**Background**

A builder of packaging and assembly machines needs a motor for one axis of its machines. It is an AC servo motor with a multi-turn absolute encoder, a plain shaft and no brake. The drive stands in a cabinet. The motor bolts to a metal machine frame where oil mist and splashed water reach it.

**Goals**

- 0.75 kW at 2,000 rpm: 3.58 N m continuous, 10.7 N m peak, 3,000 rpm at most.
- Drive a load inertia of 30 kg cm², which may be no more than five times the rotor's own.
- Report 20 bits a turn and count 4,096 turns, also while unpowered, with no battery to change.
- Bearings last 20,000 h at 2,000 rpm with 500 N across the shaft's tip and 200 N along it, either way.

**Constraints**

- Mounting: 130 mm square flange, 110 h7 spigot at most 6 mm high, four M8 screws on a 145 mm circle, tightened from behind.
- Shaft: 22 h6, 58 mm from the mounting face, 50 mm usable, M8 thread 16 mm deep in its end.
- Room, connectors included: 180 mm behind the mounting face, 130 mm above the axis.
- Mass at most 6.5 kg.
- Drive: 380 to 480 V three-phase, 2.5 A continuous, 7 A peak.
- Cables: M23 power plug with four contacts; M17 encoder plug with eight, carrying 5 V, clock and data. Both must be able to leave to the rear or either side. With both to the rear, 25 mm stays free between the two connectors for fingers.
- IP65, shaft exit included; 0 to 40 °C.
- 20,000 a year, at a works cost of at most 160 euros.

The designer's answer:

**What the loads ask**

1. **Bearing forces.** The bearing centres lie 11 and 90.5 mm behind the mounting face, and the shaft's tip 58 mm ahead of it. With 500 N at the tip, the front bearing carries 500 × (1 + 69/79.5) = 934 N and the rear one 434 N.

2. **Shaft stress.** The weakest loaded section is the 21.5 mm relief behind the usable shaft end. It sees 500 N × 50 mm = 25 N m, or 26 MPa. Even four times that at a sharp groove is about 100 MPa, against some 400 MPa of bending fatigue strength for 42CrMo4, so the interfaces set the shaft's diameters.

**Torque and inertia from one rotor**

3. **A wide, short rotor.** It is 72 mm across in a 74 mm bore, with a 37 mm core. Its inertia is about 7 kg cm²: core 2.7, magnets 2.4, balance pieces 1.1, shaft and rings about 1. A 55 mm rotor of equal torque needs a core of 37 × (72/55)² = 63 mm. The motor then grows from 164 to 190 mm, and the inertia falls to about 4 kg cm², a ratio of about seven. Both break the brief.

4. **Twelve teeth, one coil each, eight poles.** A distributed winding overlaps at its ends and costs length. These coils stand only 9.8 mm out of the stack, and the front bearing's hub nests inside them. Each has 112 turns of 0.6 mm wire, four in series a phase. With 0.82 T taken for hot magnets, and cos 15° = 0.966 for the stagger of their two rows, torque at 2.1 A is 3√2 × 448 × 0.866 × 0.966 × 0.82 × 0.037 × 0.037 × 2.1 = 3.75 N m. Drag takes about 0.2.

5. **Two staggered magnet rows.** Twelve slots and eight poles give 24 cogging steps a turn, 15° apart. A 7.5° stagger sets the two rows against each other. The locating tab sits half the stagger off a pole, so one rotor sheet serves both packs with the rear one turned over. That saves a second die.

6. **Magnets bonded and wrapped.** At 3,000 rpm a 14.2 g magnet pulls with 0.0142 × 0.0325 × 314² = 46 N, or 0.12 MPa on its bond, where hot epoxy bears several. An aramid wrap backs it. A stainless disc and ring at the core's ends take balancing putty without shunting the magnets.

**A sealed frame inside 130 mm**

7. **An extruded sleeve between two castings.** Leaving the stack bare between the shields is cheaper, but the joints between 74 sheets would have to be watertight. A cast pot needs about 1.5° of draft. Over 53 mm that takes 1.4 mm from a wall that is only 3 mm between the flats and the 124 mm register. The 6063 extrusion has no draft, and both registers and the stator seat are bored in one chucking.

8. **Aluminium, not iron.** Housing and shields weigh about 1.28 kg. In iron they would add some 2 kg and pass 6.5 kg.

9. **The stator is shrunk and bonded.** The 0.09 mm shrink centres it, but aluminium outgrows steel by 122 × 65 K × 11.5e-6 = 0.09 mm, so the grip is gone at 85 °C. Epoxy in a 17 mm band carries the torque: 10.7 N m at 61 mm radius over 6,500 mm² is 0.03 MPa. The key only clocks the stack.

10. **Four M5 × 70 screws tie the frame.** Their heads sink 3.5 mm behind the mounting face. The body's corners are hollowed so that a key reaches the M8 screws.

**Bearings that neither shift nor jam**

11. **6305 in front.** The 22 mm shaft end must pass through, so 25 mm is the next standard bore. A 6205, rated 14 kN, would last (14,000/934)³ × 10⁶/(60 × 2,000) = 28,000 h with a push on the shaft. But a 200 N pull adds to the rear spring's 130 N, so its equivalent load would be 0.56 × 934 + 1.8 × 330 = 1,120 N and its life about 16,000 h, short of the 20,000 h asked. The 6305, rated 22.5 kN and loaded with 0.56 × 934 + 2 × 330 = 1,180 N, lasts (22,500/1,180)³ × 10⁶/(60 × 2,000) = 58,000 h under that pull. It is 62 mm across and 2 mm wider, which costs the motor 2 mm and about 0.15 kg. Two circlips and two shoulders locate it both ways. Spring preload alone is 130 N, and a 200 N push would overcome it.

12. **6204 floating at the rear.** A wave spring takes up the difference in growth between shaft and frame. An FKM O-ring stops the outer ring creeping and slides at about 35 N, which the spring overcomes.

**Position without a battery**

13. **An encoder on its own bearings.** A disc fixed straight to the motor shaft saves parts, but a hot shaft moves it about 0.07 mm along the axis (90 × 65 K × 11.5e-6), and it can only be centred in the finished motor. Here hub, disc and board form a unit that is centred and calibrated on the bench. A 0.3 mm spring tether stops its body turning and gives along the axis and in tilt.

14. **Turns counted by a pulse wire.** A ring magnet triggers it and non-volatile memory keeps the count. Wire and memory sit on the encoder board, whose electronic parts aren't drawn.

**Two cables, one rear end**

15. **Bought swivelling connectors.** A 12 mm riser lifts the power connector to 31.5 mm clear of the encoder connector. Without it the gap is 19.5 mm.

16. **Leads and slack.** Three phase leads run down a silicone bush to a keyed plug behind the winding. The earth lead has the most slack, so it tears last. A separate six-wire harness serves the encoder, with enough slack to lift the cap.

**Making**

- Shields, rear cover, encoder cap and riser: die-cast A380, machined at fits and joints, except the riser, which only has its screw holes drilled. The volume pays for the dies.
- Laminations: progressive dies, interlocked, M400-50A.
- End insulators, wedges, lead ring: moulded PBT-GF30.
- Shaft: turned from heat-treated bar and ground. Encoder body and hub: turned.
- Balance disc and tether: stamped. Balance ring: sintered, as its dish comes free with the punch.
- Bought: bearings, seal, magnets, connectors, code disc, fasteners.

**Assembly**

1. Bond the front bearing into its shield and fit the bore circlip.
2. Build, magnetise and balance the rotor; add the rear bearing.
3. Seat the rotor, fit the shaft circlip, and press in the seal over a sleeve.
4. Insulate, wind, link and varnish the stator; bond it into the heated housing.
5. Guide the housing over the rotor; add spring and rear shield; tighten the tie screws crosswise.
6. Fit riser and power connector, plug in the phases, fix the earth lug.
7. Draw the calibrated encoder onto the shaft, set its zero, fix the tether.
8. Close the cover, plug in the harness, close the cap and stick the hot-surface label on its back.

For service, four screws free the cap and give access to the harness plug. Four more free the cover and expose the encoder's tether and the phase plug.

**Check against the brief**

- Continuous torque and power: 3.55 N m after drag at 2.1 A by calculation, so 3.58 N m takes 2.12 A; heating to be tested. Copper loss is about 3 × 2.12² × 3.5 Ω × 1.3 = 61 W.
- Peak torque: about 10.3 N m at 6.3 A after 6% for saturation and 0.2 N m of drag. The drive's peak is therefore set to about 6.6 A for 10.7 N m, with no margin; to be tested.
- 3,000 rpm: the motor induces 3.75/2.1 × 314/√3 = 324 V with hot magnets and about 346 V with cold ones, close to the lowest mains voltage, 380 V. The winding's resistance and inductance add to this and have to be worked in; if the drive can't reach the sum, the coils need fewer turns, but the 7 A peak allows only about 6% fewer. To be tested.
- Drive current: 2.12 A is within 2.5 A, subject to the torque tests. About 6.6 A is only 6% under 7 A and rests on estimated saturation, so it isn't shown; if it takes more, the stack must grow.
- Inertia ratio: met, about 4.3 of the 5 allowed.
- Position to 20 bits, and 4,096 turns kept unpowered: to be tested, once the board's parts are in the model.
- Bearing life: met for fatigue by calculation, about 58,000 h for the front bearing, the more heavily loaded one, with a constant 200 N pull. Its grease may give out sooner, and has to be worked out at running temperature.
- Flange, spigot, shaft and screw access: met, with 8 mm round each M8 axis for a 13 mm head, but for two points. The seal's lip, 32 mm across, stands 0.6 mm proud of the 5.9 mm spigot, and the last 1.3 mm of the 50 mm shaft end is relieved. Unless the buyer agrees, the seal must sink 0.5 mm deeper and the relief move behind the 50 mm.
- Room: met, 164 mm of 180 behind the face and 117.5 mm of 130 above the axis.
- Plugs: met, M23 with four contacts and M17 with eight.
- Cable exits and finger room: met, 31.5 mm against 25; the encoder connector reaches each side just at its stop.
- Mass: met, about 5.6 kg of 6.5.
- IP65 and 0 to 40 °C: to be tested.
- Volume: served by casting, moulding and stamping.
- Cost: not costed, so the 160 euros aren't shown; every piece must be priced before release. The single rotor sheet and the sintered ring serve it.

Three more points stay open. There is no winding temperature sensor, so only the drive's current guard protects the winding; the buyer must say if that will do, or a sensor takes the encoder plug's two free contacts. The encoder cap may reach about 90 °C, against 105 °C for the board's connector, whose own heat must be measured. The stator depends on its bond when hot, which a hot torque test must prove.

What I don't accept is that cap's heat on a bare hand reaching for the plugs. So the cap carries a hot-surface label on its back, and the manual, not yet written, must have the motor cool down before anyone unplugs it, and call for a guard where people can reach it running.

design.py (build123d, millimetres) builds the pieces and their assembly, and ends with product, the parts list, where each made piece names the folder of its shop programs. Its other words: bodies: what moves as one, the first standing still; joins: how the copies of a body hold; joints: a tree, each at 0 in the pose drawn; holds_by: the pair that keeps a setting, or hand, or load; flexible: thin and springy; stops: copies that meet at the end of a range; cables: drawn only; order: each copy with the way it comes from, and how far; show: about six seconds of the product at work; stands: false if it is held, hung or bolted down; mounted: what a wall, door or bench holds; part_of: the larger machine; in_place: wound, tied or threaded where it sits; carries: the load of its use; yearly: how many are made in a year; spec: the ratings, loads, sizes and flows of such a product; drives: what moves each axis. Part 1 of 3:

FILE: design.py
"""AC servo motor: 130 mm flange, 0.75 kW, 2000 rpm, 3.58 N m, multi-turn absolute encoder, plain shaft, no brake.

Motor frame: z runs along the axis from the mounting face to the rear, y is up. A name that ends in _Z is a place in that frame.
"""

import math
from functools import cache

from build123d import *


# Mounting faces: 130 servo flange with a 110 h7 spigot, 6 -0.3 high, and four M8 bolts on a 145 circle; 22 h6 shaft end with an M8 centre hole
H7_UNDER, H6_UNDER, K5_OVER = 0.02, 0.006, 0.006  # the middle of each ISO 286 band
FRAME, FLANGE_T, FLANGE_CORNER = 130, 12, 11
SPIGOT_D, SPIGOT_H, SPIGOT_CHAMFER = 110 - H7_UNDER, 5.9, 0.7
BOLT_CIRCLE, BOLT_HOLE, BOLT_ANGLE = 145, 9, 45
END_D, END_L, END_USABLE = 22 - H6_UNDER, 58, 50
END_THREAD, END_THREAD_L, END_DRILL_L, END_CONE_D = 8, 16, 22, 12.2
NICKS, NICK_FROM, NICK_TO, NICK_DEPTH = 3, 6.3, 9.3, 0.35  # V nicks in the end face, by which the grinder drives the shaft
HALF = FRAME / 2

# Outline of the body: crowned sides, hollowed corners
CROWN_FLAT, CROWN_SLOPE, CROWN_BLEND = 22, 5, 60
LOBE, LOBE_EDGE, HOLLOW_R = 43, 1.5, 8
HOUSING_Z, REAR_Z, COVER_Z, CAP_Z, BACK_Z = 18, 71, 110, 123, 153
HOUSING_L, CAP_L = REAR_Z - HOUSING_Z, BACK_Z - CAP_Z

# Castings, fits and threads
STOCK, DRAFT, ROOM_DRAFT, CORE_DRAFT, PIN_DRAFT, LEAD = 0.5, 1.5, 2, 2.5, 3, 0.5
WALL, CAST_R, ROOT_R, RELIEF = 3.5, 1.5, 0.8, 0.25
RAMP = LEAD * math.sqrt(3)  # length of a 30 degree lead-in for an O-ring
SLIP, WIDE_SLIP, GLUE_GAP, PRESSED, SHRUNK, GRIP = 0.04, 0.1, 0.02, 0.04, 0.09, 0.08
PITCH = {2: 0.4, 2.5: 0.45, 3: 0.5, 4: 0.7, 5: 0.8, 8: 1.25}
CLEAR = {2: 2.4, 2.5: 2.9, 3: 3.4, 4: 4.5, 5: 5.5}
DRILL_POINT = 140

# Registers: the metal centres, 124 H7/j6 at both shields, and a radial O-ring seals; a dowel clocks each shield to the housing
REGISTER_L, CORD, GLAND_AT, GLAND_W, GLAND_DEPTH = 5.5, 1.5, 1.6, 2.1, 1.15
REGISTER_D, REGISTER_PLAY, ROOM_R, SHOULDER_D = 124, 0.02, 59.6, 120
CAP_REGISTER, CAP_GLAND_DEPTH = 43, 1.25  # a lighter squeeze, so that a hand pulls the cap off
DOWEL, DOWEL_L, DOWEL_R, DOWEL_ANGLE, DOWEL_SEAT, DOWEL_LEAD, DOWEL_HOLE, DOWEL_HOLE_L, DOWEL_CORE = 4, 12, 66, 244.5, 3.98, 0.2, 4.1, 7, (3.7, 11)

# Tie screws, sunk in notches of the flange
TIE, TIE_L, TIE_CIRCLE, TIE_ANGLE = 5, 70, 136, BOLT_ANGLE + 12
NOTCH_W, NOTCH_DEPTH, TIE_SEAT_D, TIE_SEAT_Z = 10.6, 8, 9.5, 8.5
TIE_THREAD_L, TIE_DRILL_L = 9, 10.5
SPARE_ANGLE, LOBE_WALL, FRONT_CORED, REAR_CORED = 90 - TIE_ANGLE, 2.3, 13.5, 25  # the lobes are cored from the joint faces
RIM_CORES = ((4.6, 131, 64.5, 11.5), (3.4, 129.2, 70.5, 10), (3.4, 129.2, 19.5, 10), (3.3, 129, 52.2, 9.8))  # core pins beside them: diameter, circle, angle, depth

# Front shield
POCKET_W, POCKET_IN, POCKET_OUT, POCKET_DEPTH, POCKET_ANGLES = 20, 34, 47.5, 12, (30, 150, 270)
POCKET_CORNER, POCKET_BLEND = 0.8, 1.5
SEAL_D, SEAL_W, SEAL_SUNK, SEAL_LIP_D, SEAL_LIP_H = 40, 7, 0.3, 32, 0.9  # DIN 3760 bore, 7.3 deep; the seal's nose stays 1.5 behind the shaft's shoulder
SEAL_Z = SEAL_SUNK - SPIGOT_H
SEAL_BACK_D, SEAL_BITE, SEAL_RAMP = 38, 0.25, (0.4, 1.1)  # the shaft's 20 degree lead-in, radial and axial
FRONT_DRAFT, FRONT_HUB_R, FRONT_HUB_Z = 1.2, 34.5, 24
RIB_T, FRONT_RIB_Z, FRONT_RIBS = 3, 11.5, 6  # the ribs stay over 3 from the coil ends

# Bearings: bore, outside, width, outside of the inner ring
FRONT_BEARING, FRONT_BEARING_Z = (25, 62, 17, 36.6), 2.5
REAR_BEARING, REAR_BEARING_Z, REAR_PLAY = (20, 47, 14, 28.6), 83.5, 0.02
SMALL_BEARING = (12, 21, 5, 14.9)
BORE_RING_D, BORE_RING_T, BORE_GROOVE_W = 65, 2, 2.15  # DIN 472 62
SHAFT_RING_D, SHAFT_RING_T, SHAFT_GROOVE_W = 23.9, 1.2, 1.3  # DIN 471 25
HUB_RING_D, HUB_RING_T, HUB_RING_W, HUB_GROOVE_W = 11.5, 1, 1.3, 1.1  # snap ring SW 12, in the groove of DIN 471 12
SPRING_ROOM, SMALL_SPRING_ROOM = 2.5, 1
SPRING, SMALL_SPRING = (46, 39, 0.5, SPRING_ROOM, 4), (20.7, 17, 0.2, SMALL_SPRING_ROOM, 3)  # outside, bore, thickness, fitted height, waves
FRONT_SHOULDER_Z = FRONT_BEARING_Z + FRONT_BEARING[2]
SPRING_Z = REAR_BEARING_Z + REAR_BEARING[2]
CREEP_Z, CREEP_GLAND_DEPTH = REAR_BEARING_Z + REAR_BEARING[2] / 2, 1.3  # a greased O-ring keeps the floating ring from creeping round; it slides with about 35 N

# Lamination packs: interlocked in the die, which counts each off by its height, to 0.3; the sheets are drawn without their coat
SHEET, SHEETS, STACK_Z, INTERLOCK_D, INTERLOCK_H = 0.5, 74, 27, 2.5, 0.25  # 1.5 stays free behind the stator

# Stator: 12 teeth, one needle-wound coil on each, four in series a phase
STATOR_D, STATOR_BORE, STATOR_LOCKS, STATOR_LOCK_CIRCLE = 122, 74, 6, 117
TEETH, TOOTH_W, SHOE_X, YOKE_X, SLOT_MOUTH, SLOT_R = 12, 12, 39.5, 54, 2.1, 0.4
WELD_GROOVES, WELD_GROOVE_R = 4, 1.5
BOND_D, BOND_L = 122.2, 17  # the middle of the seat is opened for epoxy, between two lands that are shrunk on the stack
KEY, KEY_L, KEY_ANGLE, KEY_OUT = 3, 32, 30, 61.8  # DIN 6885 A; it only clocks the stack, so that the winding's socket meets its window
STACK_L, TOOTH_X, TOOTH_H = SHEET * SHEETS, (SHOE_X + YOKE_X) / 2, YOKE_X - SHOE_X
TURNS, WIRE_D, LANE, COIL_OUT = 112, 0.6, 3, 5.5  # the needle runs in the lane between two coils, and a wedge then fills it; build of a coil at the yoke
WEDGE_T, WEDGE_IN, WEDGE_OUT, WEDGE_OVER = 2.4, 40.7, 55.1, 3

# Insulation to earth: one unbroken liner a slot, whose overhang and flaps leave no path under 3 from wire to iron (IEC 60664-1, 400 V)
LINER, LINER_PLAY, LINER_OVER, LINER_FLAP = 0.25, 0.02, 3, 4.5
CHEEK_T, CHEEK_H, BRIDGE, BRIDGE_R, WIRE_NOTCH, MOULD_DRAFT = 1.2, 10.5, 4.3, 1.3, 2, 0.5
PEG_X, PEG_HOLE, PEG_L, FOOT_W = 56.4, 2, 3, 4  # a peg locates each end insulator in the yoke
COIL_W, COIL_H = TOOTH_W + 2 * (LINER + 2 * LINER_PLAY), TOOTH_H - 2 * (LINER + 2 * LINER_PLAY)

# Lead ring over the rear coil ends, from the top of the cheeks, and the winding's 3-way connector in its turret
ROOF_IN, ROOF_OUT, ROOF_H, ROOF_T, ROOF_BEVEL, ROOF_PEG_ANGLES = 38, 55.7, 4.3, 1.5, 3.2, (90, 210, 330)
TURRET_X, TURRET_H, TURRET_LEDGE, TURRET_WAY, WINDOW_GAP = 44.5, 12.5, 5.5, 8, 1
PHASE_SOCKET, PHASE_PLUG_H, PHASE_BLADE_L, PHASE_PITCH, LATCH_W, LATCH_T, LATCH_BARB = (10, 5, 17), 8, 6, 3, 3.4, 1, 0.6

# Rotor: 8 poles in two staggered rows of crowned magnets, 1 mm of air gap
POLES, STAGGER, CORE_D, CORE_BORE = 8, 7.5, 60, 36
MAGNET_L, MAGNET_T, MAGNET_EDGE, MAGNET_ARC, WRAP_T = 18, 5.5, 2.6, 42, 0.5  # a magnet is 0.5 shorter than its pack
KEEPER_W, KEEPER_H, CORE_HOLE, CORE_HOLE_CIRCLE, ROTOR_LOCKS, LOCK_HOLE = 1.4, 1, 6, 48, 4, 3
TAB_W, TAB_H, TAB_WAY_DEPTH, TAB_WAY_R = 4, 1.5, 2, 1.5  # a tab in the bore runs in the shaft's groove, half the stagger off a pole: the rear pack is turned over
BALANCE_D, DISC_T, RING_L, DISH_D, DISH_DEPTH, PUTTY_W = 68, 2, 7, 62, 1.5, 5
ROW_L, ROW_SHEETS = STACK_L / 2, SHEETS // 2

# Shaft inside the motor
ABUT_D, COLLAR_D, COLLAR_L, NECK_D, TAIL_D, STUB_D = 32, 39, 3, 26, 16, 8
TAIL_Z, STUB_Z, STUB_END_Z = SPRING_Z + 1, 108, 117
STUB_THREAD, STUB_THREAD_L, STUB_DRILL_L, STUB_CONE_D = 4, 9, 12, 5.5
CORE_SEAT_Z, NECK_Z = STACK_Z - DISC_T, STACK_Z + STACK_L + RING_L

# Rear shield, from its own joint face
REAR_L, REAR_DRAFT = COVER_Z - REAR_Z, 1
WEB_AT, BAY, BAY_SIDE, BAY_LOBE, BAY_R, BAY_BEND = 11, 58.5, 24, 38.5, 4, 7
REAR_HUB_R, REAR_SEAT_L, TAIL_HOLE = 27.5, SPRING_Z + SPRING_ROOM - REAR_Z, 17
EAR_X, EAR_D, EAR_H, SPOT_D, REAR_RIB_H = 29, 7.4, 34.5, 13, 21
LEAD_D, LEAD_WAY, FRONT_PAD_H = 1.8, 14, 2.5
EARTH, EARTH_L, EARTH_R, EARTH_ANGLE, EARTH_BOSS_D, EARTH_H = 4, 8, 44, 157.5, 10, 26
RECESS_W, RECESS_AT, RECESS_RAMP, RECESS_DEPTH = 48, 12, 20, 2.4

# Power connector (M23, 28 mm flange, four M3 on a 32 circle) and its riser
POWER_Z, POWER_TOP, RISER_W, RISER_TOP = 94, 117.5, 28, 76
RISER_SEAT, RISER_BORE, RISER_GLAND, RISER_RIB_W, RISER_RIB_Y = 64, 16, (19, 23.2), 7, 53
POWER_SCREW, POWER_SCREW_L, POWER_CIRCLE, POWER_FLANGE_T = 3, 22, 32, 4
POWER_PITCH, RISER_H = POWER_CIRCLE * math.sqrt(0.5), RISER_TOP - RISER_SEAT
POWER_NECK_D, POWER_NECK_H, POWER_D, POWER_REACH, POWER_THREAD_D, POWER_SWIVEL, POWER_SET = 23, 13, 26, 42, 23, 310, 3
POWER_AXIS = POWER_TOP - RISER_TOP - POWER_D / 2
DUST_CAP_L, DUST_CAP_T, SEAM_W, SEAM_ANGLE = 16, 1.2, 0.5, 50

# Rear cover and encoder cap, each from its own joint face
DOME_H, DOME_R, COVER_WALL = 8.5, 470, 2.5
COLLAR_W, COLLAR_CORNER, COLLAR_H = 47, 4, CAP_Z - COVER_Z
LIP_D, LIP_H, LIP_GAP = 115.6, 3.5, 34  # 0.7 under the cast bay at its tip; the countersunk screws centre the cover
COVER_SCREW, COVER_SCREW_L, COVER_CIRCLE, COVER_ANGLE, COVER_HEAD_H = 4, 10, 133, 31.5, 3.1
TRACK_OUT, TRACK_W, NIB_GAP, NIB_L = 1.7, 2, 1.35, 3.5  # the cover's O-ring groove, round the wiring bay; nibs in each straight keep the ring in it
CAP_W, CAP_FLANGE_T, CAP_LOBE, CAP_EDGE, CAP_DOME_R, CAP_DRAFT = 45, 4, 15, 1.5, 320, 1.2
PRY_D, PRY_DEPTH, PRY_Y = 6, 1.2, 10  # two notches for a blade under the cap's flange
CAP_SCREW, CAP_SCREW_L, CAP_PITCH, CAP_BOSS_D, CAP_BOSS_H, CAP_BORE = 3, 10, 37, 6.5, 2.5, 38

# Encoder connector (M17, eight pins; 25 mm flange, four M2.5 on a 28 circle, which clock its swivel to the rear)
SIGNAL_Z, SIGNAL_TOP, SIGNAL_SEAT, SIGNAL_FLANGE, SIGNAL_FLANGE_T = 140, 60, 22.3, 25, 2.5
SIGNAL_SCREW, SIGNAL_SCREW_L, SIGNAL_CIRCLE, SIGNAL_THREAD_L, SIGNAL_DRILL_L, SIGNAL_HOLE, SIGNAL_PAD = 2.5, 6, 28, 4.3, 5, 14, 23.25
SIGNAL_D, SIGNAL_NUT_D, SIGNAL_NUT_H, SIGNAL_REACH, SIGNAL_SWIVEL = 19, 21, 18, 24, 180
SIGNAL_AXIS = SIGNAL_TOP - SIGNAL_SEAT - SIGNAL_D / 2

# Encoder: body from its front face, hub from the shaft's shoulder
ENCODER_Z, ENCODER_D, ENCODER_L, ENCODER_WALL, ENCODER_MOUTH, ENCODER_ROOM = 110.5, 35, 19.5, 2, 19, 27
PAD_W, PAD_H = 6, 1  # the tether's ring lies on this pad only, and is free to flex on both sides of it
ENCODER_SCREW, ENCODER_CIRCLE, ENCODER_THREAD_L, ENCODER_DRILL_L = 2, 31, 4.5, 6
BOARD_T, BOARD_HOLE, BOARD_ANGLES, BOARD_SCREW_L, BOARD_SCREW_HOLE = 1.2, 9, (90, 210, 330), 5, 2.2
BOARD_DOWEL, BOARD_DOWEL_L, BOARD_DOWEL_IN, BOARD_DOWEL_SEAT, BOARD_DOWEL_HOLE = 2, 6, 4.5, 2 + GLUE_GAP, 2.05  # two bonded dowels put the read head over the track
SOCKET, SOCKET_CLASP, SOCKET_Y, PLUG_H, PLUG_PITCH, PLUG_GRIP = (8, 3, 5.5), (4.5, 1.5), -9.3, 2, 1, 0.006
PAIR_L = 2 * SMALL_BEARING[2] + SMALL_SPRING_ROOM
HUB_SEAT_L = ENCODER_Z + ENCODER_WALL + PAIR_L - STUB_Z
HUB_STEPS = ((14.5, 0.6), (19, 0.9), (15, 2), (11, 2))  # shoulder, flange, magnet seat and disc seat: diameter, length
HUB_L, HUB_BORE_L, HUB_SCREW_AT, HUB_SCREW_L, HUB_HEAD_D = HUB_SEAT_L + sum(l for _, l in HUB_STEPS), 9.5, 14, 12, 7.5
POLE_RING_D, POLE_RING_T, CODE_D, CODE_T, CODE_BORE = 24, 1.8, 26, 1, 11.4  # the disc has 0.2 of room all round, to be centred by its track
TETHER_T, TETHER_R, TETHER_W, TETHER_HOLE, TETHER_STEP_X, TETHER_END, TETHER_CORNER = 0.3, 1.8, 16, 23, 21.5, 34, 2
TETHER_SCREW, TETHER_SCREW_L, TETHER_SWING, TETHER_ANGLES, TETHER_FIX_L = 3, 6, 7, (90, 270), 4
TETHER_RISE = ENCODER_Z - TETHER_T - REAR_Z - EAR_H

# Shipping net and labels
NET_STRANDS, NET_CELL, NET_ROWS, NET_T, NET_STRAND, NET_FLARE, NET_OVER = 16, 9.5, 11, 0.7, 0.8, 1.5, 2.5
LABEL_D, LABEL_Z, LABEL_T, CAP_LABEL_D = 27, 40.5, 0.1, 24
RATING_L, RATING_W = 46, 34  # on the side of the housing

UP = (Align.CENTER, Align.CENTER, Align.MIN)


def tan(degrees):
    return math.tan(math.radians(degrees))


def polar(r, degrees):
    return r * math.cos(math.radians(degrees)), r * math.sin(math.radians(degrees))


def on_circle(diameter, first, count=4):
    return [polar(diameter / 2, first + k * 360 / count) for k in range(count)]


def turned(corners, degrees):
    c, s = polar(1, degrees)
    return [(x * c - y * s, x * s + y * c, *rest) for x, y, *rest in corners]


def four_times(quarter):
    """The corners (x, y, radius) of one quarter, repeated round the axis."""
    return [corner for k in range(4) for corner in turned(quarter, 90 * k)]


def outline(corners):
    """A face through corners (x, y) or (x, y, radius)."""
    with BuildSketch(mode=Mode.PRIVATE) as sketch:
        with BuildLine():
            radii = [c[2] if len(c) > 2 else 0 for c in corners]
            if any(radii):
                FilletPolyline(*[c[:2] for c in corners], radius=radii, close=True)
            else:
                Polyline(*corners, close=True)
        make_face()
    face = sketch.face()
    return face if face.normal_at().Z > 0 else -face


def at_z(z, face):
    return Plane.XY.offset(z) * face


def oblong(x0, x1, y0, y1, r=0.0):
    return [(x0, y0, r), (x1, y0, r), (x1, y1, r), (x0, y1, r)]


def inset(corners, by):
    """The same outline, which runs anticlockwise, drawn in all round."""
    drawn = []
    for before, corner, after in zip(corners[-1:] + corners, corners, corners[1:] + corners[:1]):
        p, r = Vector(corner[:2]), corner[2]
        a, b = (p - Vector(before[:2])).normalized(), (Vector(after[:2]) - p).normalized()
        q = p + Vector(0, 0, 1).cross(a + b) * (by / (1 + a.dot(b)))
        drawn.append((q.X, q.Y, r and r - math.copysign(1, a.cross(b).Z) * by))
    return drawn


def drafted(corners, z0, z1, draft):
    """A prism from z0 that narrows toward z1."""
    return Solid.make_loft([at_z(z, outline(c)).outer_wire() for z, c in ((z0, corners), (z1, inset(corners, abs(z1 - z0) * tan(draft))))], ruled=True)


def section(corners):
    """A half section (radius, z), ready to revolve about Z."""
    return Plane.XZ * outline(corners)


def hole(d, depth, lead=0.0, tapped=0.0):
    """A drilled hole from z = 0 along +Z; if tapped, d is the thread's size over that length."""
    core = d - PITCH[d] if tapped else d
    wall = [(d / 2 + lead, 0), (d / 2, lead)] if lead else [(d / 2, 0)]
    wall += [(d / 2, tapped), (core / 2, tapped)] if tapped else []
    with BuildPart(mode=Mode.PRIVATE) as part:
        revolve(section([(0, 0), *wall, (core / 2, depth), (0, depth + core / 2 / tan(DRILL_POINT / 2))]), Axis.Z)
    return part.part


def dowel_seat(d, depth):
    """A reamed hole from z = 0 along +Z; the pin stops on the step to its pilot hole."""
    return hole(d, depth, DOWEL_LEAD).split(Plane.XY.offset(depth), Keep.BOTTOM) + hole(pilot_for(d), depth + 1)


def pilot_for(d):
    return round(d - 0.2, 1)


def tapped_for(d, reach):
    """Lengths of thread and of drilled hole for a screw that goes in by reach."""
    return reach + 2 * PITCH[d], reach + 4.5 * PITCH[d]


def blind_thread(d, reach):
    thread, drilled = tapped_for(d, reach)
    return hole(d, drilled, tapped=thread)


def downward(x, y, z):
    return Pos(x, y, z) * Rot(180, 0, 0)


def on_top(x, y, z):
    """A place on top of the motor, whose own z points up and whose own y points to the front."""
    return Pos(x, y, z) * Rot(-90, 0, 0)


def register(d, face, way, play=REGISTER_PLAY, gland=GLAND_DEPTH):
    """Half section of a register with its O-ring gland, from the joint face to its end; way is +1 or -1 along z."""
    r, root = (d - play) / 2, d / 2 - gland
    steps = [(r, 0), (r, GLAND_AT), (root, GLAND_AT), (root, GLAND_AT + GLAND_W), (r, GLAND_AT + GLAND_W), (r, REGISTER_L - LEAD), (r - LEAD, REGISTER_L)]
    return [(x, face + way * z) for x, z in steps]


def crown(x):
    return HALF - (x - CROWN_FLAT) * tan(CROWN_SLOPE)


CORNER = crown(0) / (1 + tan(CROWN_SLOPE))
FLANGE = four_times([(HALF, CROWN_FLAT, CROWN_BLEND), (CORNER, CORNER, FLANGE_CORNER), (CROWN_FLAT, HALF, CROWN_BLEND)])
BODY = four_times([(HALF, CROWN_FLAT, CROWN_BLEND), (crown(LOBE), LOBE, LOBE_EDGE), (LOBE, LOBE, HOLLOW_R), (LOBE, crown(LOBE), LOBE_EDGE), (CROWN_FLAT, HALF, CROWN_BLEND)])
BAY_CORNERS = four_times([(BAY, BAY_SIDE, BAY_R), (BAY_LOBE, BAY + BAY_SIDE - BAY_LOBE, BAY_BEND), (BAY_LOBE, BAY, BAY_R)])
REAR_TAPER = REAR_L * tan(REAR_DRAFT)
RECESS_X = HALF - REAR_TAPER - RECESS_DEPTH
BOLTS, TIES, SPARES = on_circle(BOLT_CIRCLE, BOLT_ANGLE), on_circle(TIE_CIRCLE, TIE_ANGLE), on_circle(TIE_CIRCLE, SPARE_ANGLE)
COVER_SCREWS, POWER_SCREWS = on_circle(COVER_CIRCLE, COVER_ANGLE), on_circle(POWER_CIRCLE, 45)
CAP_SCREWS = on_circle(CAP_PITCH * math.sqrt(2), 45)
EARS, EARTH_AT = on_circle(2 * EAR_X, 0, 2), polar(EARTH_R, EARTH_ANGLE)
SIGNAL_SCREWS, DOWEL_AT, BOARD_DOWELS = on_circle(SIGNAL_CIRCLE, 45), polar(DOWEL_R, DOWEL_ANGLE), on_circle(ENCODER_CIRCLE, 0, 2)
BOARD_SCREWS, TETHER_FIXES = ([polar(ENCODER_CIRCLE / 2, a) for a in angles] for angles in (BOARD_ANGLES, TETHER_ANGLES))
WASHER_T, LUG_T = 0.5, 0.8
COVER_REACH = COVER_SCREW_L - COVER_HEAD_H
POWER_REACH_IN = POWER_SCREW_L - POWER_FLANGE_T - RISER_H
TETHER_REACH, EARTH_REACH, CAP_REACH = TETHER_SCREW_L - TETHER_T - WASHER_T, EARTH_L - LUG_T - WASHER_T, CAP_SCREW_L - CAP_FLANGE_T


def round_turret(grown):
    """The outline of the winding's socket in the motor frame, grown all round."""
    long, wide = PHASE_SOCKET[0] / 2 + grown, PHASE_SOCKET[1] / 2 + grown
    return oblong(TURRET_X - long, TURRET_X + long, -wide, wide, grown + 0.3)


TURRET, WINDOW = round_turret(CHEEK_T + 0.15), round_turret(CHEEK_T + WINDOW_GAP + 0.5)


def pocket_face(longer=0.0, wider=0.0, corner=POCKET_CORNER):
    """One pocket of the spigot face, lying along +X."""
    with BuildSketch(mode=Mode.PRIVATE) as sketch:
        Circle(POCKET_OUT + longer)
        Circle(POCKET_IN - longer, mode=Mode.SUBTRACT)
        Rectangle(FRAME, POCKET_W + 2 * wider, align=(Align.MIN, Align.CENTER), mode=Mode.INTERSECT)
        fillet(sketch.vertices(), max(wider, 0) + corner)
    return sketch.face()


def pin(d, depth):
    """The room that a drafted core pin leaves, from z = 0 along +Z."""
    with BuildPart(mode=Mode.PRIVATE) as part:
        revolve(section([(0, 0), (d / 2, 0), (d / 2 - depth * tan(PIN_DRAFT), depth, 1), (0, depth)]), Axis.Z)
    return part.part


def blunted(core, mouth):
    """A die's core with its outside edges rounded, but for those at its mouth: it leaves a fillet at the root of each rib and boss."""
    core, meeting, sharp = core.solid(), {}, []
    for face in core.faces():
        for edge in face.edges():
            meeting.setdefault(edge, []).append(face)
    for edge, faces in meeting.items():
        middle = edge.position_at(0.5)
        a, b = faces[0].normal_at(middle), faces[-1].normal_at(middle)
        if abs(middle.Z - mouth) > 0.1 and a.get_angle(b) > 25 and not core.is_inside(middle + (a - b) * 0.05):
            sharp.append(edge)
    return core.fillet(ROOT_R, sharp)


def lobe_core(inner, start, depth, reach=LOBE - LOBE_WALL):
    """The wedge that is cored out of the lobe beside +X, outside the radius inner, from z = 0 along +Z."""
    side = lambda y: (crown(y) - LOBE_WALL, y)
    foot = lambda y: (math.sqrt(inner ** 2 - y ** 2) + 0.5, y)
    return drafted([(*side(start), 1.4), (*side(reach), 1.6), (*foot(reach), 1.4), (*foot(start), 1.4)], 0, depth, ROOM_DRAFT)


def rim_cores():
    """The room of the pins that core the rim, from z = 0 along +Z; one of them leads the dowel's hole."""
    pins = [Pos(x, y) * pin(d, depth) for d, circle, angle, depth in RIM_CORES for x, y in on_circle(circle, angle) if math.dist((x, y), DOWEL_AT) > DOWEL]
    return [*pins, Pos(*DOWEL_AT) * pin(*DOWEL_CORE)]


# The front shield's turned faces, as half sections (radius, z)
FRONT_FACE = [(SPIGOT_D / 2 - SPIGOT_CHAMFER, -SPIGOT_H), (SPIGOT_D / 2, SPIGOT_CHAMFER - SPIGOT_H), (SPIGOT_D / 2, 0)]
FRONT_SEAT = (FRONT_BEARING[1] + GLUE_GAP) / 2
FRONT_BORE = [(FRONT_SEAT + LEAD, FRONT_HUB_Z), (FRONT_SEAT, FRONT_HUB_Z - LEAD), (FRONT_SEAT, FRONT_BEARING_Z),
              (SEAL_BACK_D / 2, FRONT_BEARING_Z), (SEAL_BACK_D / 2, SEAL_Z + SEAL_W)]
SEAL_BORE = [(SEAL_D / 2 + LEAD, -SPIGOT_H), (SEAL_D / 2, LEAD - SPIGOT_H), (SEAL_D / 2, SEAL_Z + SEAL_W)]
CORES_MEET_Z = (SEAL_Z + SEAL_W + FRONT_BEARING_Z) / 2


def flange_blank():
    return drafted(FLANGE, -STOCK, FLANGE_T, FRONT_DRAFT)


def notches():
    (x, y), r = TIES[0], NOTCH_W / 2
    notch = drafted(oblong(x - r, x + r, y - r, y + 4 * r, r - 0.3), -STOCK, NOTCH_DEPTH, PIN_DRAFT)
    return [Rot(0, 0, 90 * k) * notch for k in range(4)]


@cache
def front_casting():
    """Parted at the mounting face."""
    floor, spigot, ring, end = WALL - SPIGOT_H, SPIGOT_D / 2 + STOCK, REGISTER_D / 2 + STOCK, HOUSING_Z + REGISTER_L + STOCK
    hub_end, seat, seal_floor = FRONT_HUB_Z + STOCK, FRONT_BEARING[1] / 2 - 0.3, SEAL_Z + SEAL_W - STOCK
    lean = tan(ROOM_DRAFT)
    with BuildPart() as part:
        add(flange_blank())
        add(drafted(inset(BODY, (FLANGE_T + STOCK) * tan(FRONT_DRAFT) + 0.03), FLANGE_T, HOUSING_Z + STOCK, FRONT_DRAFT))
        revolve(section([(0, -SPIGOT_H), (spigot - 0.15, -SPIGOT_H), (spigot + 0.15, 0), (0, 0)]), Axis.Z)
        revolve(section([(0, HOUSING_Z), (ring + 0.15, HOUSING_Z), (ring - 0.15, end), (ROOM_R - 5, end), (ROOM_R - 5, hub_end), (0, hub_end)]), Axis.Z)
        # Room for the coil ends: between hub and rim, less the ribs and the backs of the pockets
        room = revolve(section([(FRONT_HUB_R, hub_end), (FRONT_HUB_R + (hub_end - floor) * lean, floor, CAST_R), (POCKET_OUT + WALL + 0.5, floor, CAST_R),
                                (POCKET_OUT + WALL + 0.8, WALL - STOCK, CAST_R), (ROOM_R - (hub_end - WALL) * tan(DRAFT), WALL - STOCK, CAST_R), (ROOM_R, hub_end)]), Axis.Z, mode=Mode.PRIVATE)
        rib = drafted(oblong(FRONT_HUB_R - 1, ROOM_R + 1, -RIB_T / 2 - 0.5, RIB_T / 2 + 0.5), floor - 1, FRONT_RIB_Z, CORE_DRAFT)
        slope = POCKET_DEPTH * tan(PIN_DRAFT)
        back = loft([at_z(floor - 1, pocket_face(WALL + 1.5, WALL)), at_z(floor + POCKET_DEPTH, pocket_face(WALL + 1.5 - slope, WALL - slope))], ruled=True, mode=Mode.PRIVATE)
        pocket = loft([at_z(-SPIGOT_H, pocket_face()), at_z(POCKET_DEPTH - SPIGOT_H, pocket_face(-slope, -slope, POCKET_BLEND + 0.3))], ruled=True, mode=Mode.PRIVATE).solid()
        pocket = pocket.fillet(POCKET_BLEND, pocket.edges().group_by(Axis.Z)[-1])
        ribs = [Rot(0, 0, POCKET_ANGLES[0] + k * 360 / FRONT_RIBS) * rib for k in range(FRONT_RIBS)]
        add(blunted(room - [Rot(0, 0, a) * back for a in POCKET_ANGLES] - ribs, hub_end), mode=Mode.SUBTRACT)
        add([Rot(0, 0, a) * pocket for a in POCKET_ANGLES], mode=Mode.SUBTRACT)
        # Cored seats of seal and bearing
        revolve(section([(0, -SPIGOT_H), (SEAL_D / 2 - 0.3, -SPIGOT_H), (SEAL_D / 2 - 0.7, seal_floor), (SEAL_BACK_D / 2 - STOCK, seal_floor), (SEAL_BACK_D / 2 - 0.7, CORES_MEET_Z),
                         (SEAL_BACK_D / 2 - STOCK, FRONT_BEARING_Z + STOCK), (seat - 0.8, FRONT_BEARING_Z + STOCK, ROOT_R), (seat, hub_end), (0, hub_end)]), Axis.Z, mode=Mode.SUBTRACT)
        add(notches(), mode=Mode.SUBTRACT)
        with Locations(*[(x, y, -STOCK) for x, y in BOLTS]):
            Cone(BOLT_HOLE / 2 - 0.15, BOLT_HOLE / 2 - 0.6, FLANGE_T + STOCK, align=UP, mode=Mode.SUBTRACT)
        with Locations(*[(x, y, NOTCH_DEPTH) for x, y in TIES]):
            Cone(CLEAR[TIE] / 2 - 0.7, CLEAR[TIE] / 2 - 0.2, HOUSING_Z + STOCK - NOTCH_DEPTH, align=UP, mode=Mode.SUBTRACT)
        wedge = mirror(lobe_core(ring + 0.3, CROWN_FLAT + 3.5, FRONT_CORED), Plane.XY.offset((HOUSING_Z + STOCK) / 2), mode=Mode.PRIVATE)
        with PolarLocations(0, 4):
            add(wedge, mode=Mode.SUBTRACT)
        add([mirror(core, Plane.XY.offset((HOUSING_Z + STOCK) / 2), mode=Mode.PRIVATE) for core in rim_cores()], mode=Mode.SUBTRACT)
    return part.part


def make_front_shield():
    far, groove = FRAME, FRONT_SHOULDER_Z + BORE_GROOVE_W
    with BuildPart() as part:
        add(front_casting())
        revolve(section([(SPIGOT_D / 2 - SPIGOT_CHAMFER - 1, -SPIGOT_H - 1), *FRONT_FACE, (far, 0), (far, -SPIGOT_H - 1)]), Axis.Z, mode=Mode.SUBTRACT)
        revolve(section([(far, HOUSING_Z), *register(REGISTER_D, HOUSING_Z, 1), (ROOM_R - 2, HOUSING_Z + REGISTER_L), (ROOM_R - 2, FRONT_HUB_Z),
                         *FRONT_BORE, *SEAL_BORE[::-1], (0, -SPIGOT_H), (0, far), (far, far)]), Axis.Z, mode=Mode.SUBTRACT)
        with Locations((0, 0, FRONT_SHOULDER_Z)):
            Cylinder(BORE_RING_D / 2, groove - FRONT_SHOULDER_Z, align=UP, mode=Mode.SUBTRACT)
        with Locations(*BOLTS):
            add(hole(BOLT_HOLE, FLANGE_T, LEAD), mode=Mode.SUBTRACT)
        with Locations(*TIES):
            Cylinder(TIE_SEAT_D / 2, TIE_SEAT_Z, align=UP, mode=Mode.SUBTRACT)
            Cylinder(CLEAR[TIE] / 2, HOUSING_Z, align=UP, mode=Mode.SUBTRACT)
        with Locations(downward(*DOWEL_AT, HOUSING_Z)):
            add(hole(DOWEL_HOLE, DOWEL_HOLE_L, LEAD), mode=Mode.SUBTRACT)
    return part.part


STATOR_SEAT = STACK_Z - HOUSING_Z
BOND_FROM, BOND_TO = (STATOR_SEAT + ROW_L + way * BOND_L / 2 for way in (-1, 1))
REAR_END_BORE = [(REGISTER_D / 2 + LEAD, HOUSING_L), (REGISTER_D / 2, HOUSING_L - RAMP), (REGISTER_D / 2, STATOR_SEAT + STACK_L + 1.3), (STATOR_D / 2, STATOR_SEAT + STACK_L + 0.1)]
BOND_BORE = [(STATOR_D / 2, BOND_TO + 0.2), (BOND_D / 2, BOND_TO), (BOND_D / 2, BOND_FROM), (STATOR_D / 2, BOND_FROM - 0.2)]
SHOULDER_BORE = [(STATOR_D / 2, STATOR_SEAT), (SHOULDER_D / 2, STATOR_SEAT), (SHOULDER_D / 2, STATOR_SEAT - 1)]
FRONT_END_BORE = [(REGISTER_D / 2 + LEAD, 0), (REGISTER_D / 2, RAMP), (REGISTER_D / 2, REGISTER_L + 0.5)]
HOUSING_VOID, KEYWAY_W = 6.5, KEY + 2 * GLUE_GAP


def make_housing():
    with BuildPart() as part:
        with BuildSketch():
            add(outline(BODY))
            with Locations(*TIES, *SPARES):
                Circle(HOUSING_VOID / 2, mode=Mode.SUBTRACT)
        extrude(amount=HOUSING_L)
        revolve(section([(0, HOUSING_L), *REAR_END_BORE, *BOND_BORE, *SHOULDER_BORE, *FRONT_END_BORE[::-1], (0, 0)]), Axis.Z, mode=Mode.SUBTRACT)
        with Locations((0, 0, STATOR_SEAT)):
            Cylinder(STATOR_D / 2 + RELIEF, SHAFT_GROOVE_W, align=UP, mode=Mode.SUBTRACT)
        extrude(outline(turned(oblong(0, KEY_OUT, -KEYWAY_W / 2, KEYWAY_W / 2), KEY_ANGLE)), HOUSING_L, mode=Mode.SUBTRACT)
        with Locations(Pos(*DOWEL_AT), downward(*DOWEL_AT, HOUSING_L)):
            add(dowel_seat(DOWEL_SEAT, DOWEL_L / 2), mode=Mode.SUBTRACT)
    return part.part


REAR_BORE = [(REAR_BEARING[1] / 2 + LEAD, WEB_AT), ((REAR_BEARING[1] + REAR_PLAY) / 2, WEB_AT + LEAD), ((REAR_BEARING[1] + REAR_PLAY) / 2, REAR_SEAT_L),
             (TAIL_HOLE / 2, REAR_SEAT_L), (TAIL_HOLE / 2, REAR_SEAT_L + WALL)]
CREEP_GLAND = (CREEP_Z - REAR_Z - GLAND_W / 2, CREEP_Z - REAR_Z + GLAND_W / 2, REAR_BEARING[1] / 2 + CREEP_GLAND_DEPTH)  # from, to, radius
POWER_AT, RISER_SEAT_W, RISER_SEAT_R = POWER_Z - REAR_Z, RISER_W + 1, 2


@cache
def rear_casting():
    """Parted at the joint face. A web carries the bearing hub; the wiring bay behind it is open to the rear."""
    top, floor, ring, end = REAR_L + STOCK, WEB_AT + WALL, REGISTER_D / 2 + STOCK, -REGISTER_L - STOCK
    seat, hub_end, lean = REAR_BEARING[1] / 2 - 0.3, REAR_SEAT_L + WALL, tan(CORE_DRAFT)
    with BuildPart() as part:
        add(drafted(BODY, -STOCK, top, REAR_DRAFT))
        revolve(section([(0, end), (ring - 0.15, end), (ring + 0.15, 0), (0, 0)]), Axis.Z)
        revolve(section([(0, end), (ROOM_R, end), (ROOM_R - (WEB_AT - end) * lean, WEB_AT, CAST_R), (0, WEB_AT)]), Axis.Z, mode=Mode.SUBTRACT)
        # The wiring bay, less the hub with its ribs and ears, the earth boss, and the ribs that take the power connector's screws
        hub = revolve(section([(0, floor - 1), (REAR_HUB_R, floor - 1), (REAR_HUB_R - (hub_end - floor) * lean, hub_end, CAST_R), (0, hub_end)]), Axis.Z, mode=Mode.PRIVATE)
        rib = drafted(oblong(REAR_HUB_R - 1.5, BAY + 1, -RIB_T / 2 - 0.2, RIB_T / 2 + 0.2), floor - 1, REAR_RIB_H, PIN_DRAFT)
        half = EAR_D / 2 + (EAR_H - floor) * tan(ROOM_DRAFT)
        ear = drafted(oblong(EAR_X - half - 1.5, EAR_X + half, -half, half, 2), floor - 1, EAR_H + STOCK, ROOM_DRAFT)
        boss = Pos(*EARTH_AT, floor - 1) * Solid.make_cone(EARTH_BOSS_D / 2 + (EARTH_H - floor) * lean, EARTH_BOSS_D / 2, EARTH_H + STOCK - floor + 1)
        pads = [oblong(x - RISER_RIB_W / 2, x + RISER_RIB_W / 2, RISER_RIB_Y - 1, BAY + 3, 2) for x in (-POWER_PITCH / 2, POWER_PITCH / 2)]
        bay = drafted(BAY_CORNERS, top, floor, CORE_DRAFT) - hub - [Rot(0, 0, 45 + 90 * k) * rib for k in range(4)] - [ear, Rot(0, 0, 180) * ear, boss]
        add(blunted(bay - [drafted(pad, floor - 1, top + 1, ROOM_DRAFT) for pad in pads], top), mode=Mode.SUBTRACT)
        add([drafted(pad, WEB_AT, WEB_AT - FRONT_PAD_H, PIN_DRAFT) for pad in pads])
        # Ramped recess in each side
        recess = loft([at_z(z, outline([(x, -w), (HALF + 1, -w), (HALF + 1, w), (x, w)])) for z, x, w in
                       ((RECESS_AT, HALF - 1, RECESS_W / 2 - 0.7), (RECESS_AT + RECESS_RAMP, RECESS_X + 0.2, RECESS_W / 2 - 0.2), (top, RECESS_X, RECESS_W / 2))], ruled=True, mode=Mode.PRIVATE)
        with PolarLocations(0, 2):
            add(recess, mode=Mode.SUBTRACT)
        # Cored bearing seat, window for the winding's socket, lobes and screw holes
        revolve(section([(0, WEB_AT), (seat, WEB_AT), (seat - 0.75, REAR_SEAT_L - STOCK, ROOT_R), (TAIL_HOLE / 2 - 0.3, REAR_SEAT_L - STOCK), (TAIL_HOLE / 2 - 0.7, hub_end), (0, hub_end)]), Axis.Z, mode=Mode.SUBTRACT)
        add(drafted(WINDOW, floor, WEB_AT, 2 * PIN_DRAFT), mode=Mode.SUBTRACT)
        wedge = Pos(0, 0, -STOCK) * lobe_core(ring + 0.3, RECESS_W / 2 + 3, REAR_CORED)
        with PolarLocations(0, 4):
            add(wedge, mode=Mode.SUBTRACT)
        with Locations((0, 0, -STOCK)):
            add(rim_cores(), mode=Mode.SUBTRACT)
        with Locations(*[downward(x, y, top) for x, y in COVER_SCREWS], downward(*EARTH_AT, EARTH_H + STOCK)):
            add(pin(COVER_SCREW - PITCH[COVER_SCREW] - 0.2, 9.3), mode=Mode.SUBTRACT)
        with Locations(*[(x, y, -STOCK) for x, y in TIES]):
            add(pin(TIE - PITCH[TIE] - 0.4, TIE_DRILL_L), mode=Mode.SUBTRACT)
    return part.part


def make_rear_shield():
    far = FRAME
    with BuildPart() as part:
        add(rear_casting())
        revolve(section([(far, 0), *register(REGISTER_D, 0, -1), (0, -REGISTER_L), (0, -far), (far, -far)]), Axis.Z, mode=Mode.SUBTRACT)
        revolve(section([(0, WEB_AT), *REAR_BORE, (0, REAR_BORE[-1][1])]), Axis.Z, mode=Mode.SUBTRACT)
        revolve(section(oblong(0, CREEP_GLAND[2], *CREEP_GLAND[:2])), Axis.Z, mode=Mode.SUBTRACT)
        split(bisect_by=Plane.XY.offset(REAR_L), keep=Keep.BOTTOM)
        for places, high in ((EARS, EAR_H), ([EARTH_AT], EARTH_H)):
            with Locations(*[(x, y, high) for x, y in places]):
                Cylinder(SPOT_D / 2, 2 * STOCK, align=UP, mode=Mode.SUBTRACT)
        with BuildSketch(Plane(on_top(0, RISER_SEAT, POWER_AT))):
            RectangleRounded(RISER_SEAT_W, RISER_SEAT_W, RISER_SEAT_R)
        extrude(amount=2, mode=Mode.SUBTRACT)
        with Locations(on_top(0, RISER_SEAT, POWER_AT)):
            with Locations(downward(0, 0, 0)):
                add(hole(LEAD_WAY, RISER_SEAT - RISER_RIB_Y, LEAD), mode=Mode.SUBTRACT)
            with Locations(*[downward(x, y, 0) for x, y in POWER_SCREWS]):
                add(blind_thread(POWER_SCREW, POWER_REACH_IN), mode=Mode.SUBTRACT)
        with Locations(*TIES):
            add(hole(TIE, TIE_DRILL_L, tapped=TIE_THREAD_L), mode=Mode.SUBTRACT)
        with Locations(DOWEL_AT):
            add(hole(DOWEL_HOLE, DOWEL_HOLE_L, LEAD), mode=Mode.SUBTRACT)
        for places, high, d, reach in ((COVER_SCREWS, REAR_L, COVER_SCREW, COVER_REACH), (EARS, EAR_H, TETHER_SCREW, TETHER_REACH), ([EARTH_AT], EARTH_H, EARTH, EARTH_REACH)):
            with Locations(*[downward(x, y, high) for x, y in places]):
                add(blind_thread(d, reach), mode=Mode.SUBTRACT)
    return part.part


REAR_RIM = inset(BODY, REAR_TAPER)
TRACK = inset(BAY_CORNERS, -TRACK_OUT)


def dome(top, radius, under=0.0):
    """The ball whose top is a dome at that height, or lies so far under it."""
    with BuildPart(mode=Mode.PRIVATE) as part:
        with Locations((0, 0, top - radius)):
            Sphere(radius - under, rotation=(0, 90, 0))
    return part.part


def nib_places():
    """The middle of each straight of the cover's groove, with x along it."""
    straights = outline(TRACK).edges().filter_by(GeomType.LINE)
    return [Location(Plane(edge @ 0.5, x_dir=edge % 0.5, z_dir=(0, 0, 1))) for edge in straights]


def nibs():
    """What stays standing where the groove narrows."""
    with BuildSketch(mode=Mode.PRIVATE) as sketch:
        Rectangle(NIB_L, TRACK_W + 1)
        Rectangle(NIB_L, NIB_GAP, mode=Mode.SUBTRACT)
        with GridLocations(NIB_L, 0, 2, 1):
            Circle(TRACK_W / 2, mode=Mode.SUBTRACT)
    return sketch.sketch


COLLAR_BORE = [(CAP_REGISTER / 2 + LEAD, COLLAR_H), (CAP_REGISTER / 2, COLLAR_H - RAMP), (CAP_REGISTER / 2, 0)]
COLLAR = oblong(-COLLAR_W / 2, COLLAR_W / 2, -COLLAR_W / 2, COLLAR_W / 2, COLLAR_CORNER)
SINK_D = 2.24 * COVER_SCREW  # ISO 10642 head


@cache
def cover_casting():
    """Parted at the joint face. The lip leads it into the wiring bay; its gap clears the connector ribs."""
    lip = LIP_D / 2 + STOCK
    inner = lip - COVER_WALL
    with BuildPart() as part:
        add(drafted(REAR_RIM, -STOCK, DOME_H + 1, CORE_DRAFT))
        add(dome(DOME_H, DOME_R), mode=Mode.INTERSECT)
        add(drafted(inset(COLLAR, -0.3), DOME_H - COVER_WALL, COLLAR_H + STOCK, CORE_DRAFT))
        Cone(CAP_REGISTER / 2 - 0.1, CAP_REGISTER / 2 - 0.8, COLLAR_H + 2 * STOCK, align=UP, mode=Mode.SUBTRACT)
        room = revolve(section([(0, -STOCK), (inner, -STOCK), (inner - DOME_H / 2, DOME_H), (0, DOME_H)]), Axis.Z, mode=Mode.PRIVATE) & dome(DOME_H, DOME_R, COVER_WALL)
        bosses = [downward(x, y, DOME_H) * pin(CAP_BOSS_D + 0.7, DOME_H - CAP_BOSS_H) for x, y in CAP_SCREWS]
        add(blunted(room, -STOCK) - bosses, mode=Mode.SUBTRACT)
        revolve(section([(inner, -STOCK), (inner + 0.4, -LIP_H), (lip - 0.7, -LIP_H), (lip - 0.2, LEAD - LIP_H), (lip, -STOCK)]), Axis.Z)
        add(drafted(oblong(-LIP_GAP / 2, LIP_GAP / 2, lip - 10, lip + 0.6), -LIP_H, 0.3, 2 * PIN_DRAFT), mode=Mode.SUBTRACT)
    return part.part


def make_rear_cover():
    r, pair = CLEAR[COVER_SCREW] / 2, nibs().faces()
    with BuildPart() as part:
        add(cover_casting())
        revolve(section(oblong(LIP_D / 2, FRAME, -LIP_H, 0)), Axis.Z, mode=Mode.SUBTRACT)
        split(bisect_by=Plane.XY.offset(COLLAR_H), keep=Keep.BOTTOM)
        revolve(section([(0, COLLAR_H), *COLLAR_BORE, (0, 0)]), Axis.Z, mode=Mode.SUBTRACT)
        sink = revolve(section([(0, 0), (r, 0), (r, COVER_HEAD_H - SINK_D / 2 + r), (SINK_D / 2 + 2, COVER_HEAD_H + 2), (0, COVER_HEAD_H + 2)]), Axis.Z, mode=Mode.PRIVATE)
        with Locations(*COVER_SCREWS):
            add(sink, mode=Mode.SUBTRACT)
        with BuildSketch():
            add(outline(inset(TRACK, -TRACK_W / 2)))
            add(outline(inset(TRACK, TRACK_W / 2)), mode=Mode.SUBTRACT)
            add([place * nib for place in nib_places() for nib in pair], mode=Mode.SUBTRACT)
        extrude(amount=GLAND_DEPTH, mode=Mode.SUBTRACT)
        with Locations(*[downward(x, y, COLLAR_H) for x, y in CAP_SCREWS]):
            add(blind_thread(CAP_SCREW, CAP_REACH), mode=Mode.SUBTRACT)
    return part.part


CAP_BODY = four_times([(CAP_W / 2, CAP_LOBE, CAP_EDGE + 0.8), (CAP_LOBE, CAP_LOBE, CAP_PITCH / 2 - CAP_LOBE - 0.5), (CAP_LOBE, CAP_W / 2, CAP_EDGE + 0.8)])
CAP_BODY = [(x, SIGNAL_PAD if y > CAP_LOBE + 1 else y, r) for x, y, r in CAP_BODY]  # the top lobe stands higher, as a pad for the connector
CAP_PROFILE = register(CAP_REGISTER, 0, -1, SLIP, CAP_GLAND_DEPTH)
SIGNAL_AT, PRIES = SIGNAL_Z - CAP_Z, [(side * COLLAR_W / 2, side * PRY_Y) for side in (-1, 1)]


@cache
def cap_casting():
    """Parted at the joint face."""
    ring, end, floor = CAP_REGISTER / 2 + STOCK, -REGISTER_L - STOCK, CAP_L - COVER_WALL
    with BuildPart() as part:
        add(drafted(CAP_BODY, CAP_FLANGE_T, CAP_L + 1, CAP_DRAFT))
        add(dome(CAP_L, CAP_DOME_R), mode=Mode.INTERSECT)
        fillet(part.faces().filter_by(GeomType.SPHERE).edges(), CAP_EDGE - 0.5)
        add(drafted(COLLAR, -STOCK, CAP_FLANGE_T, CORE_DRAFT))
        revolve(section([(0, end), (ring - 0.15, end), (ring + 0.15, 0), (0, 0)]), Axis.Z)
        revolve(section([(0, end), (CAP_BORE / 2, end), (CAP_BORE / 2 - (floor - end) * tan(ROOM_DRAFT), floor, CAST_R), (0, floor)]), Axis.Z, mode=Mode.SUBTRACT)
    return part.part


def make_encoder_cap():
    far = FRAME
    with BuildPart() as part:
        add(cap_casting())
        revolve(section([(far, 0), *CAP_PROFILE, (0, -REGISTER_L), (0, -far), (far, -far)]), Axis.Z, mode=Mode.SUBTRACT)
        with Locations(*CAP_SCREWS):
            Cylinder(CLEAR[CAP_SCREW] / 2, CAP_FLANGE_T, align=UP, mode=Mode.SUBTRACT)
        with Locations(*PRIES):
            Cylinder(PRY_D / 2, PRY_DEPTH, align=UP, mode=Mode.SUBTRACT)
        extrude(at_z(CAP_FLANGE_T, outline(oblong(-CAP_LOBE, CAP_LOBE, SIGNAL_SEAT, SIGNAL_PAD + 1))), CAP_L, mode=Mode.SUBTRACT)
        with Locations(on_top(0, SIGNAL_SEAT, SIGNAL_AT)):
            with Locations(downward(0, 0, 0)):
                add(hole(SIGNAL_HOLE, SIGNAL_SEAT - CAP_LOBE, LEAD), mode=Mode.SUBTRACT)
            with Locations(*[downward(x, y, 0) for x, y in SIGNAL_SCREWS]):
                add(hole(SIGNAL_SCREW, SIGNAL_DRILL_L, tapped=SIGNAL_THREAD_L), mode=Mode.SUBTRACT)
    return part.part


@cache
def riser_casting():
    """Parted at its foot, where the O-ring lies."""
    a, b = (d / 2 for d in RISER_GLAND)
    with BuildPart() as part:
        with BuildSketch():
            RectangleRounded(RISER_W + 0.4, RISER_W + 0.4, RISER_SEAT_R)
        extrude(amount=RISER_H, taper=DRAFT)
        Cone(RISER_BORE / 2 + 0.3, RISER_BORE / 2 + 0.3 - RISER_H * tan(PIN_DRAFT), RISER_H, align=UP, mode=Mode.SUBTRACT)
        with Locations(*POWER_SCREWS):
            Cone(CLEAR[POWER_SCREW] / 2 - 0.05, CLEAR[POWER_SCREW] / 2 - 0.45, RISER_H, align=UP, mode=Mode.SUBTRACT)
        revolve(section([(a - 0.1, 0), (a + 0.05, GLAND_DEPTH), (b - 0.05, GLAND_DEPTH), (b + 0.1, 0)]), Axis.Z, mode=Mode.SUBTRACT)
    return part.part


def make_riser():
    with BuildPart() as part:
        add(riser_casting())
        with Locations(*POWER_SCREWS):
            Cylinder(CLEAR[POWER_SCREW] / 2, RISER_H, align=UP, mode=Mode.SUBTRACT)
    return part.part


def stepped(steps, start):
    """Half section of steps (diameter, z of its end, lead-in at its start, lead-in at its end); the lead-in at the start may be (radial, axial)."""
    points = []
    for d, end, first, last in steps:
        radial, axial = first if isinstance(first, tuple) else (first, first)
        points += [(d / 2 - radial, start), (d / 2, start + axial)] if first else [(d / 2, start)]
        points += [(d / 2, end - last), (d / 2 - last, end)] if last else [(d / 2, end)]
        start = end
    return points

SHAFT_PROFILE = stepped([(END_D, END_USABLE - END_L, 1, 0), (FRONT_BEARING[0] + K5_OVER, FRONT_SHOULDER_Z, SEAL_RAMP, 0), (ABUT_D, CORE_SEAT_Z - COLLAR_L, 0, 0), (COLLAR_D, CORE_SEAT_Z, LEAD, 0),
                         (CORE_BORE + PRESSED, NECK_Z, 0, 1), (NECK_D, REAR_BEARING_Z, 0, 0), (REAR_BEARING[0] + K5_OVER, TAIL_Z, 0, 0.7), (TAIL_D, STUB_Z, 0, 0), (STUB_D - SLIP / 2, STUB_END_Z, 0, LEAD)], -END_L)


# Diameter and front edge of the circlip's groove, and of the reliefs at the ground and fitted shoulders
SHAFT_GROOVES = [(END_D - 2 * RELIEF, END_USABLE - END_L - SHAFT_GROOVE_W), (SHAFT_RING_D, FRONT_BEARING_Z - SHAFT_GROOVE_W), (FRONT_BEARING[0] - 2 * RELIEF, FRONT_SHOULDER_Z - SHAFT_GROOVE_W),
                 (CORE_BORE - 2 * RELIEF, CORE_SEAT_Z), (REAR_BEARING[0] - 2 * RELIEF, REAR_BEARING_Z), (STUB_D - 2 * RELIEF, STUB_Z)]


TAB_WAY_W, TAB_WAY_FLOOR, TAB_WAY_Z = TAB_W + WIDE_SLIP, CORE_BORE / 2 - TAB_WAY_DEPTH, STACK_Z - TAB_WAY_R


def make_shaft():
    with BuildPart() as part:
        revolve(section([(0, -END_L), *SHAFT_PROFILE, (0, STUB_END_Z)]), Axis.Z)
        for d, z in SHAFT_GROOVES:
            revolve(section(oblong(d / 2, COLLAR_D, z, z + SHAFT_GROOVE_W)), Axis.Z, mode=Mode.SUBTRACT)
        with BuildSketch(Plane.YZ.offset(TAB_WAY_FLOOR)):
            add(outline(oblong(-TAB_WAY_W / 2, TAB_WAY_W / 2, TAB_WAY_Z, NECK_Z + TAB_W, TAB_WAY_R)))
        extrude(amount=2 * TAB_WAY_DEPTH, mode=Mode.SUBTRACT)
        with Locations((0, 0, -END_L)):
            add(hole(END_THREAD, END_DRILL_L, tapped=END_THREAD_L), mode=Mode.SUBTRACT)
            Cone(END_CONE_D / 2, 0, END_CONE_D / 2 / tan(30), align=UP, mode=Mode.SUBTRACT)
        with BuildSketch(Plane.XY.offset(-END_L)):
            with PolarLocations((NICK_FROM + NICK_TO) / 2, NICKS, 180):
                SlotCenterToCenter(NICK_TO - NICK_FROM, 2 * NICK_DEPTH)
        extrude(amount=NICK_DEPTH - 0.03, taper=45, mode=Mode.SUBTRACT)
        with Locations(downward(0, 0, STUB_END_Z)):
            add(hole(STUB_THREAD, STUB_DRILL_L, tapped=STUB_THREAD_L), mode=Mode.SUBTRACT)
            Cone(STUB_CONE_D / 2, 0, STUB_CONE_D / 2 / tan(30), align=UP, mode=Mode.SUBTRACT)
    return part.part


def beside(x, gap):
    """How far from the middle of the tooth on +X a gap of that width begins, which runs along the middle of the slot."""
    return x * tan(180 / TEETH) - gap / 2 / math.cos(math.pi / TEETH)


CHEEK_IN, CHEEK_OUT = beside(SHOE_X - CHEEK_T, SLOT_MOUTH), beside(YOKE_X, LANE)
COIL_IN = beside(TOOTH_X - COIL_H / 2, LANE) - COIL_W / 2


def across_slot(side):
    """The corners of one side of the slot beside the tooth on +X, mirrored to its other side."""
    return [(*polar(math.hypot(x, y), 360 / TEETH - math.degrees(math.atan2(y, x))), r) for x, y, r in side[::-1]]


def slot_corners():
    """The slot between the tooth on +X and the next, open to the bore."""
    half = 180 / TEETH
    mouth = lambda x: (x, beside(x, SLOT_MOUTH))
    side = [(*mouth(STATOR_BORE / 2 - 3), SLOT_R), (*mouth(SHOE_X), SLOT_R), (SHOE_X, TOOTH_W / 2, SLOT_R), (YOKE_X, TOOTH_W / 2, SLOT_R)]
    return [*side, (YOKE_X, YOKE_X * tan(half), SLOT_R), *across_slot(side)]


def liner_corners(depth):
    """The liner's fold in that slot, so far under its outer face: flap, shoe, tooth, yoke, and back."""
    gap, r = LINER_PLAY + depth, 2 * LINER - depth
    shoe, tooth, yoke, lane = SHOE_X + gap, TOOTH_W / 2 + gap, YOKE_X - gap, WEDGE_T + 2 * gap
    tip = SHOE_X + LINER_FLAP + depth * math.sin(math.pi / TEETH)
    side = [(tip, beside(tip, lane), 0), (shoe, beside(shoe, lane), r), (shoe, tooth, r), (yoke, tooth, r)]
    return [*side, (yoke, yoke * tan(180 / TEETH), r), *across_slot(side)]


WELD_GROOVE_AT, PEG_HOLES = on_circle(STATOR_D + 1, 0, WELD_GROOVES), on_circle(2 * PEG_X, 0, TEETH)
STATOR_LOCK_AT = on_circle(STATOR_LOCK_CIRCLE, 180 / TEETH, STATOR_LOCKS)
KEY_IN, KEY_NOTCH_W = KEY_OUT - KEY - GLUE_GAP, KEY + WIDE_SLIP
KEY_NOTCH = turned(oblong(KEY_IN - 0.2, KEY_OUT + 1, -KEY_NOTCH_W / 2, KEY_NOTCH_W / 2, 0.3), KEY_ANGLE)


def make_stator_lamination():
    slot = outline(slot_corners())
    with BuildPart() as part:
        with BuildSketch():
            Circle((STATOR_D + SHRUNK) / 2)
            with Locations(*WELD_GROOVE_AT):
                Circle(WELD_GROOVE_R, mode=Mode.SUBTRACT)
            add(outline(KEY_NOTCH), mode=Mode.SUBTRACT)
            Circle(STATOR_BORE / 2, mode=Mode.SUBTRACT)
            with PolarLocations(0, TEETH):
                add(slot, mode=Mode.SUBTRACT)
            with Locations(*PEG_HOLES):
                Circle(PEG_HOLE / 2, mode=Mode.SUBTRACT)
        extrude(amount=SHEET)
        # Interlocks: each peg is pressed into the pit of the next sheet
        with Locations(*STATOR_LOCK_AT):
            Cylinder(INTERLOCK_D / 2, SHEET + INTERLOCK_H, align=UP)
            Cylinder(INTERLOCK_D / 2, INTERLOCK_H, align=UP, mode=Mode.SUBTRACT)
    return part.part


def make_slot_liner():
    """As the lining machine cuts, creases and inserts it. It stands out of both ends of the stack; z = 0 is its front edge."""
    with BuildPart() as part:
        with BuildSketch():
            add(outline([*liner_corners(0), *liner_corners(LINER)[::-1]]))
        extrude(amount=STACK_L + 2 * LINER_OVER)
    return part.part
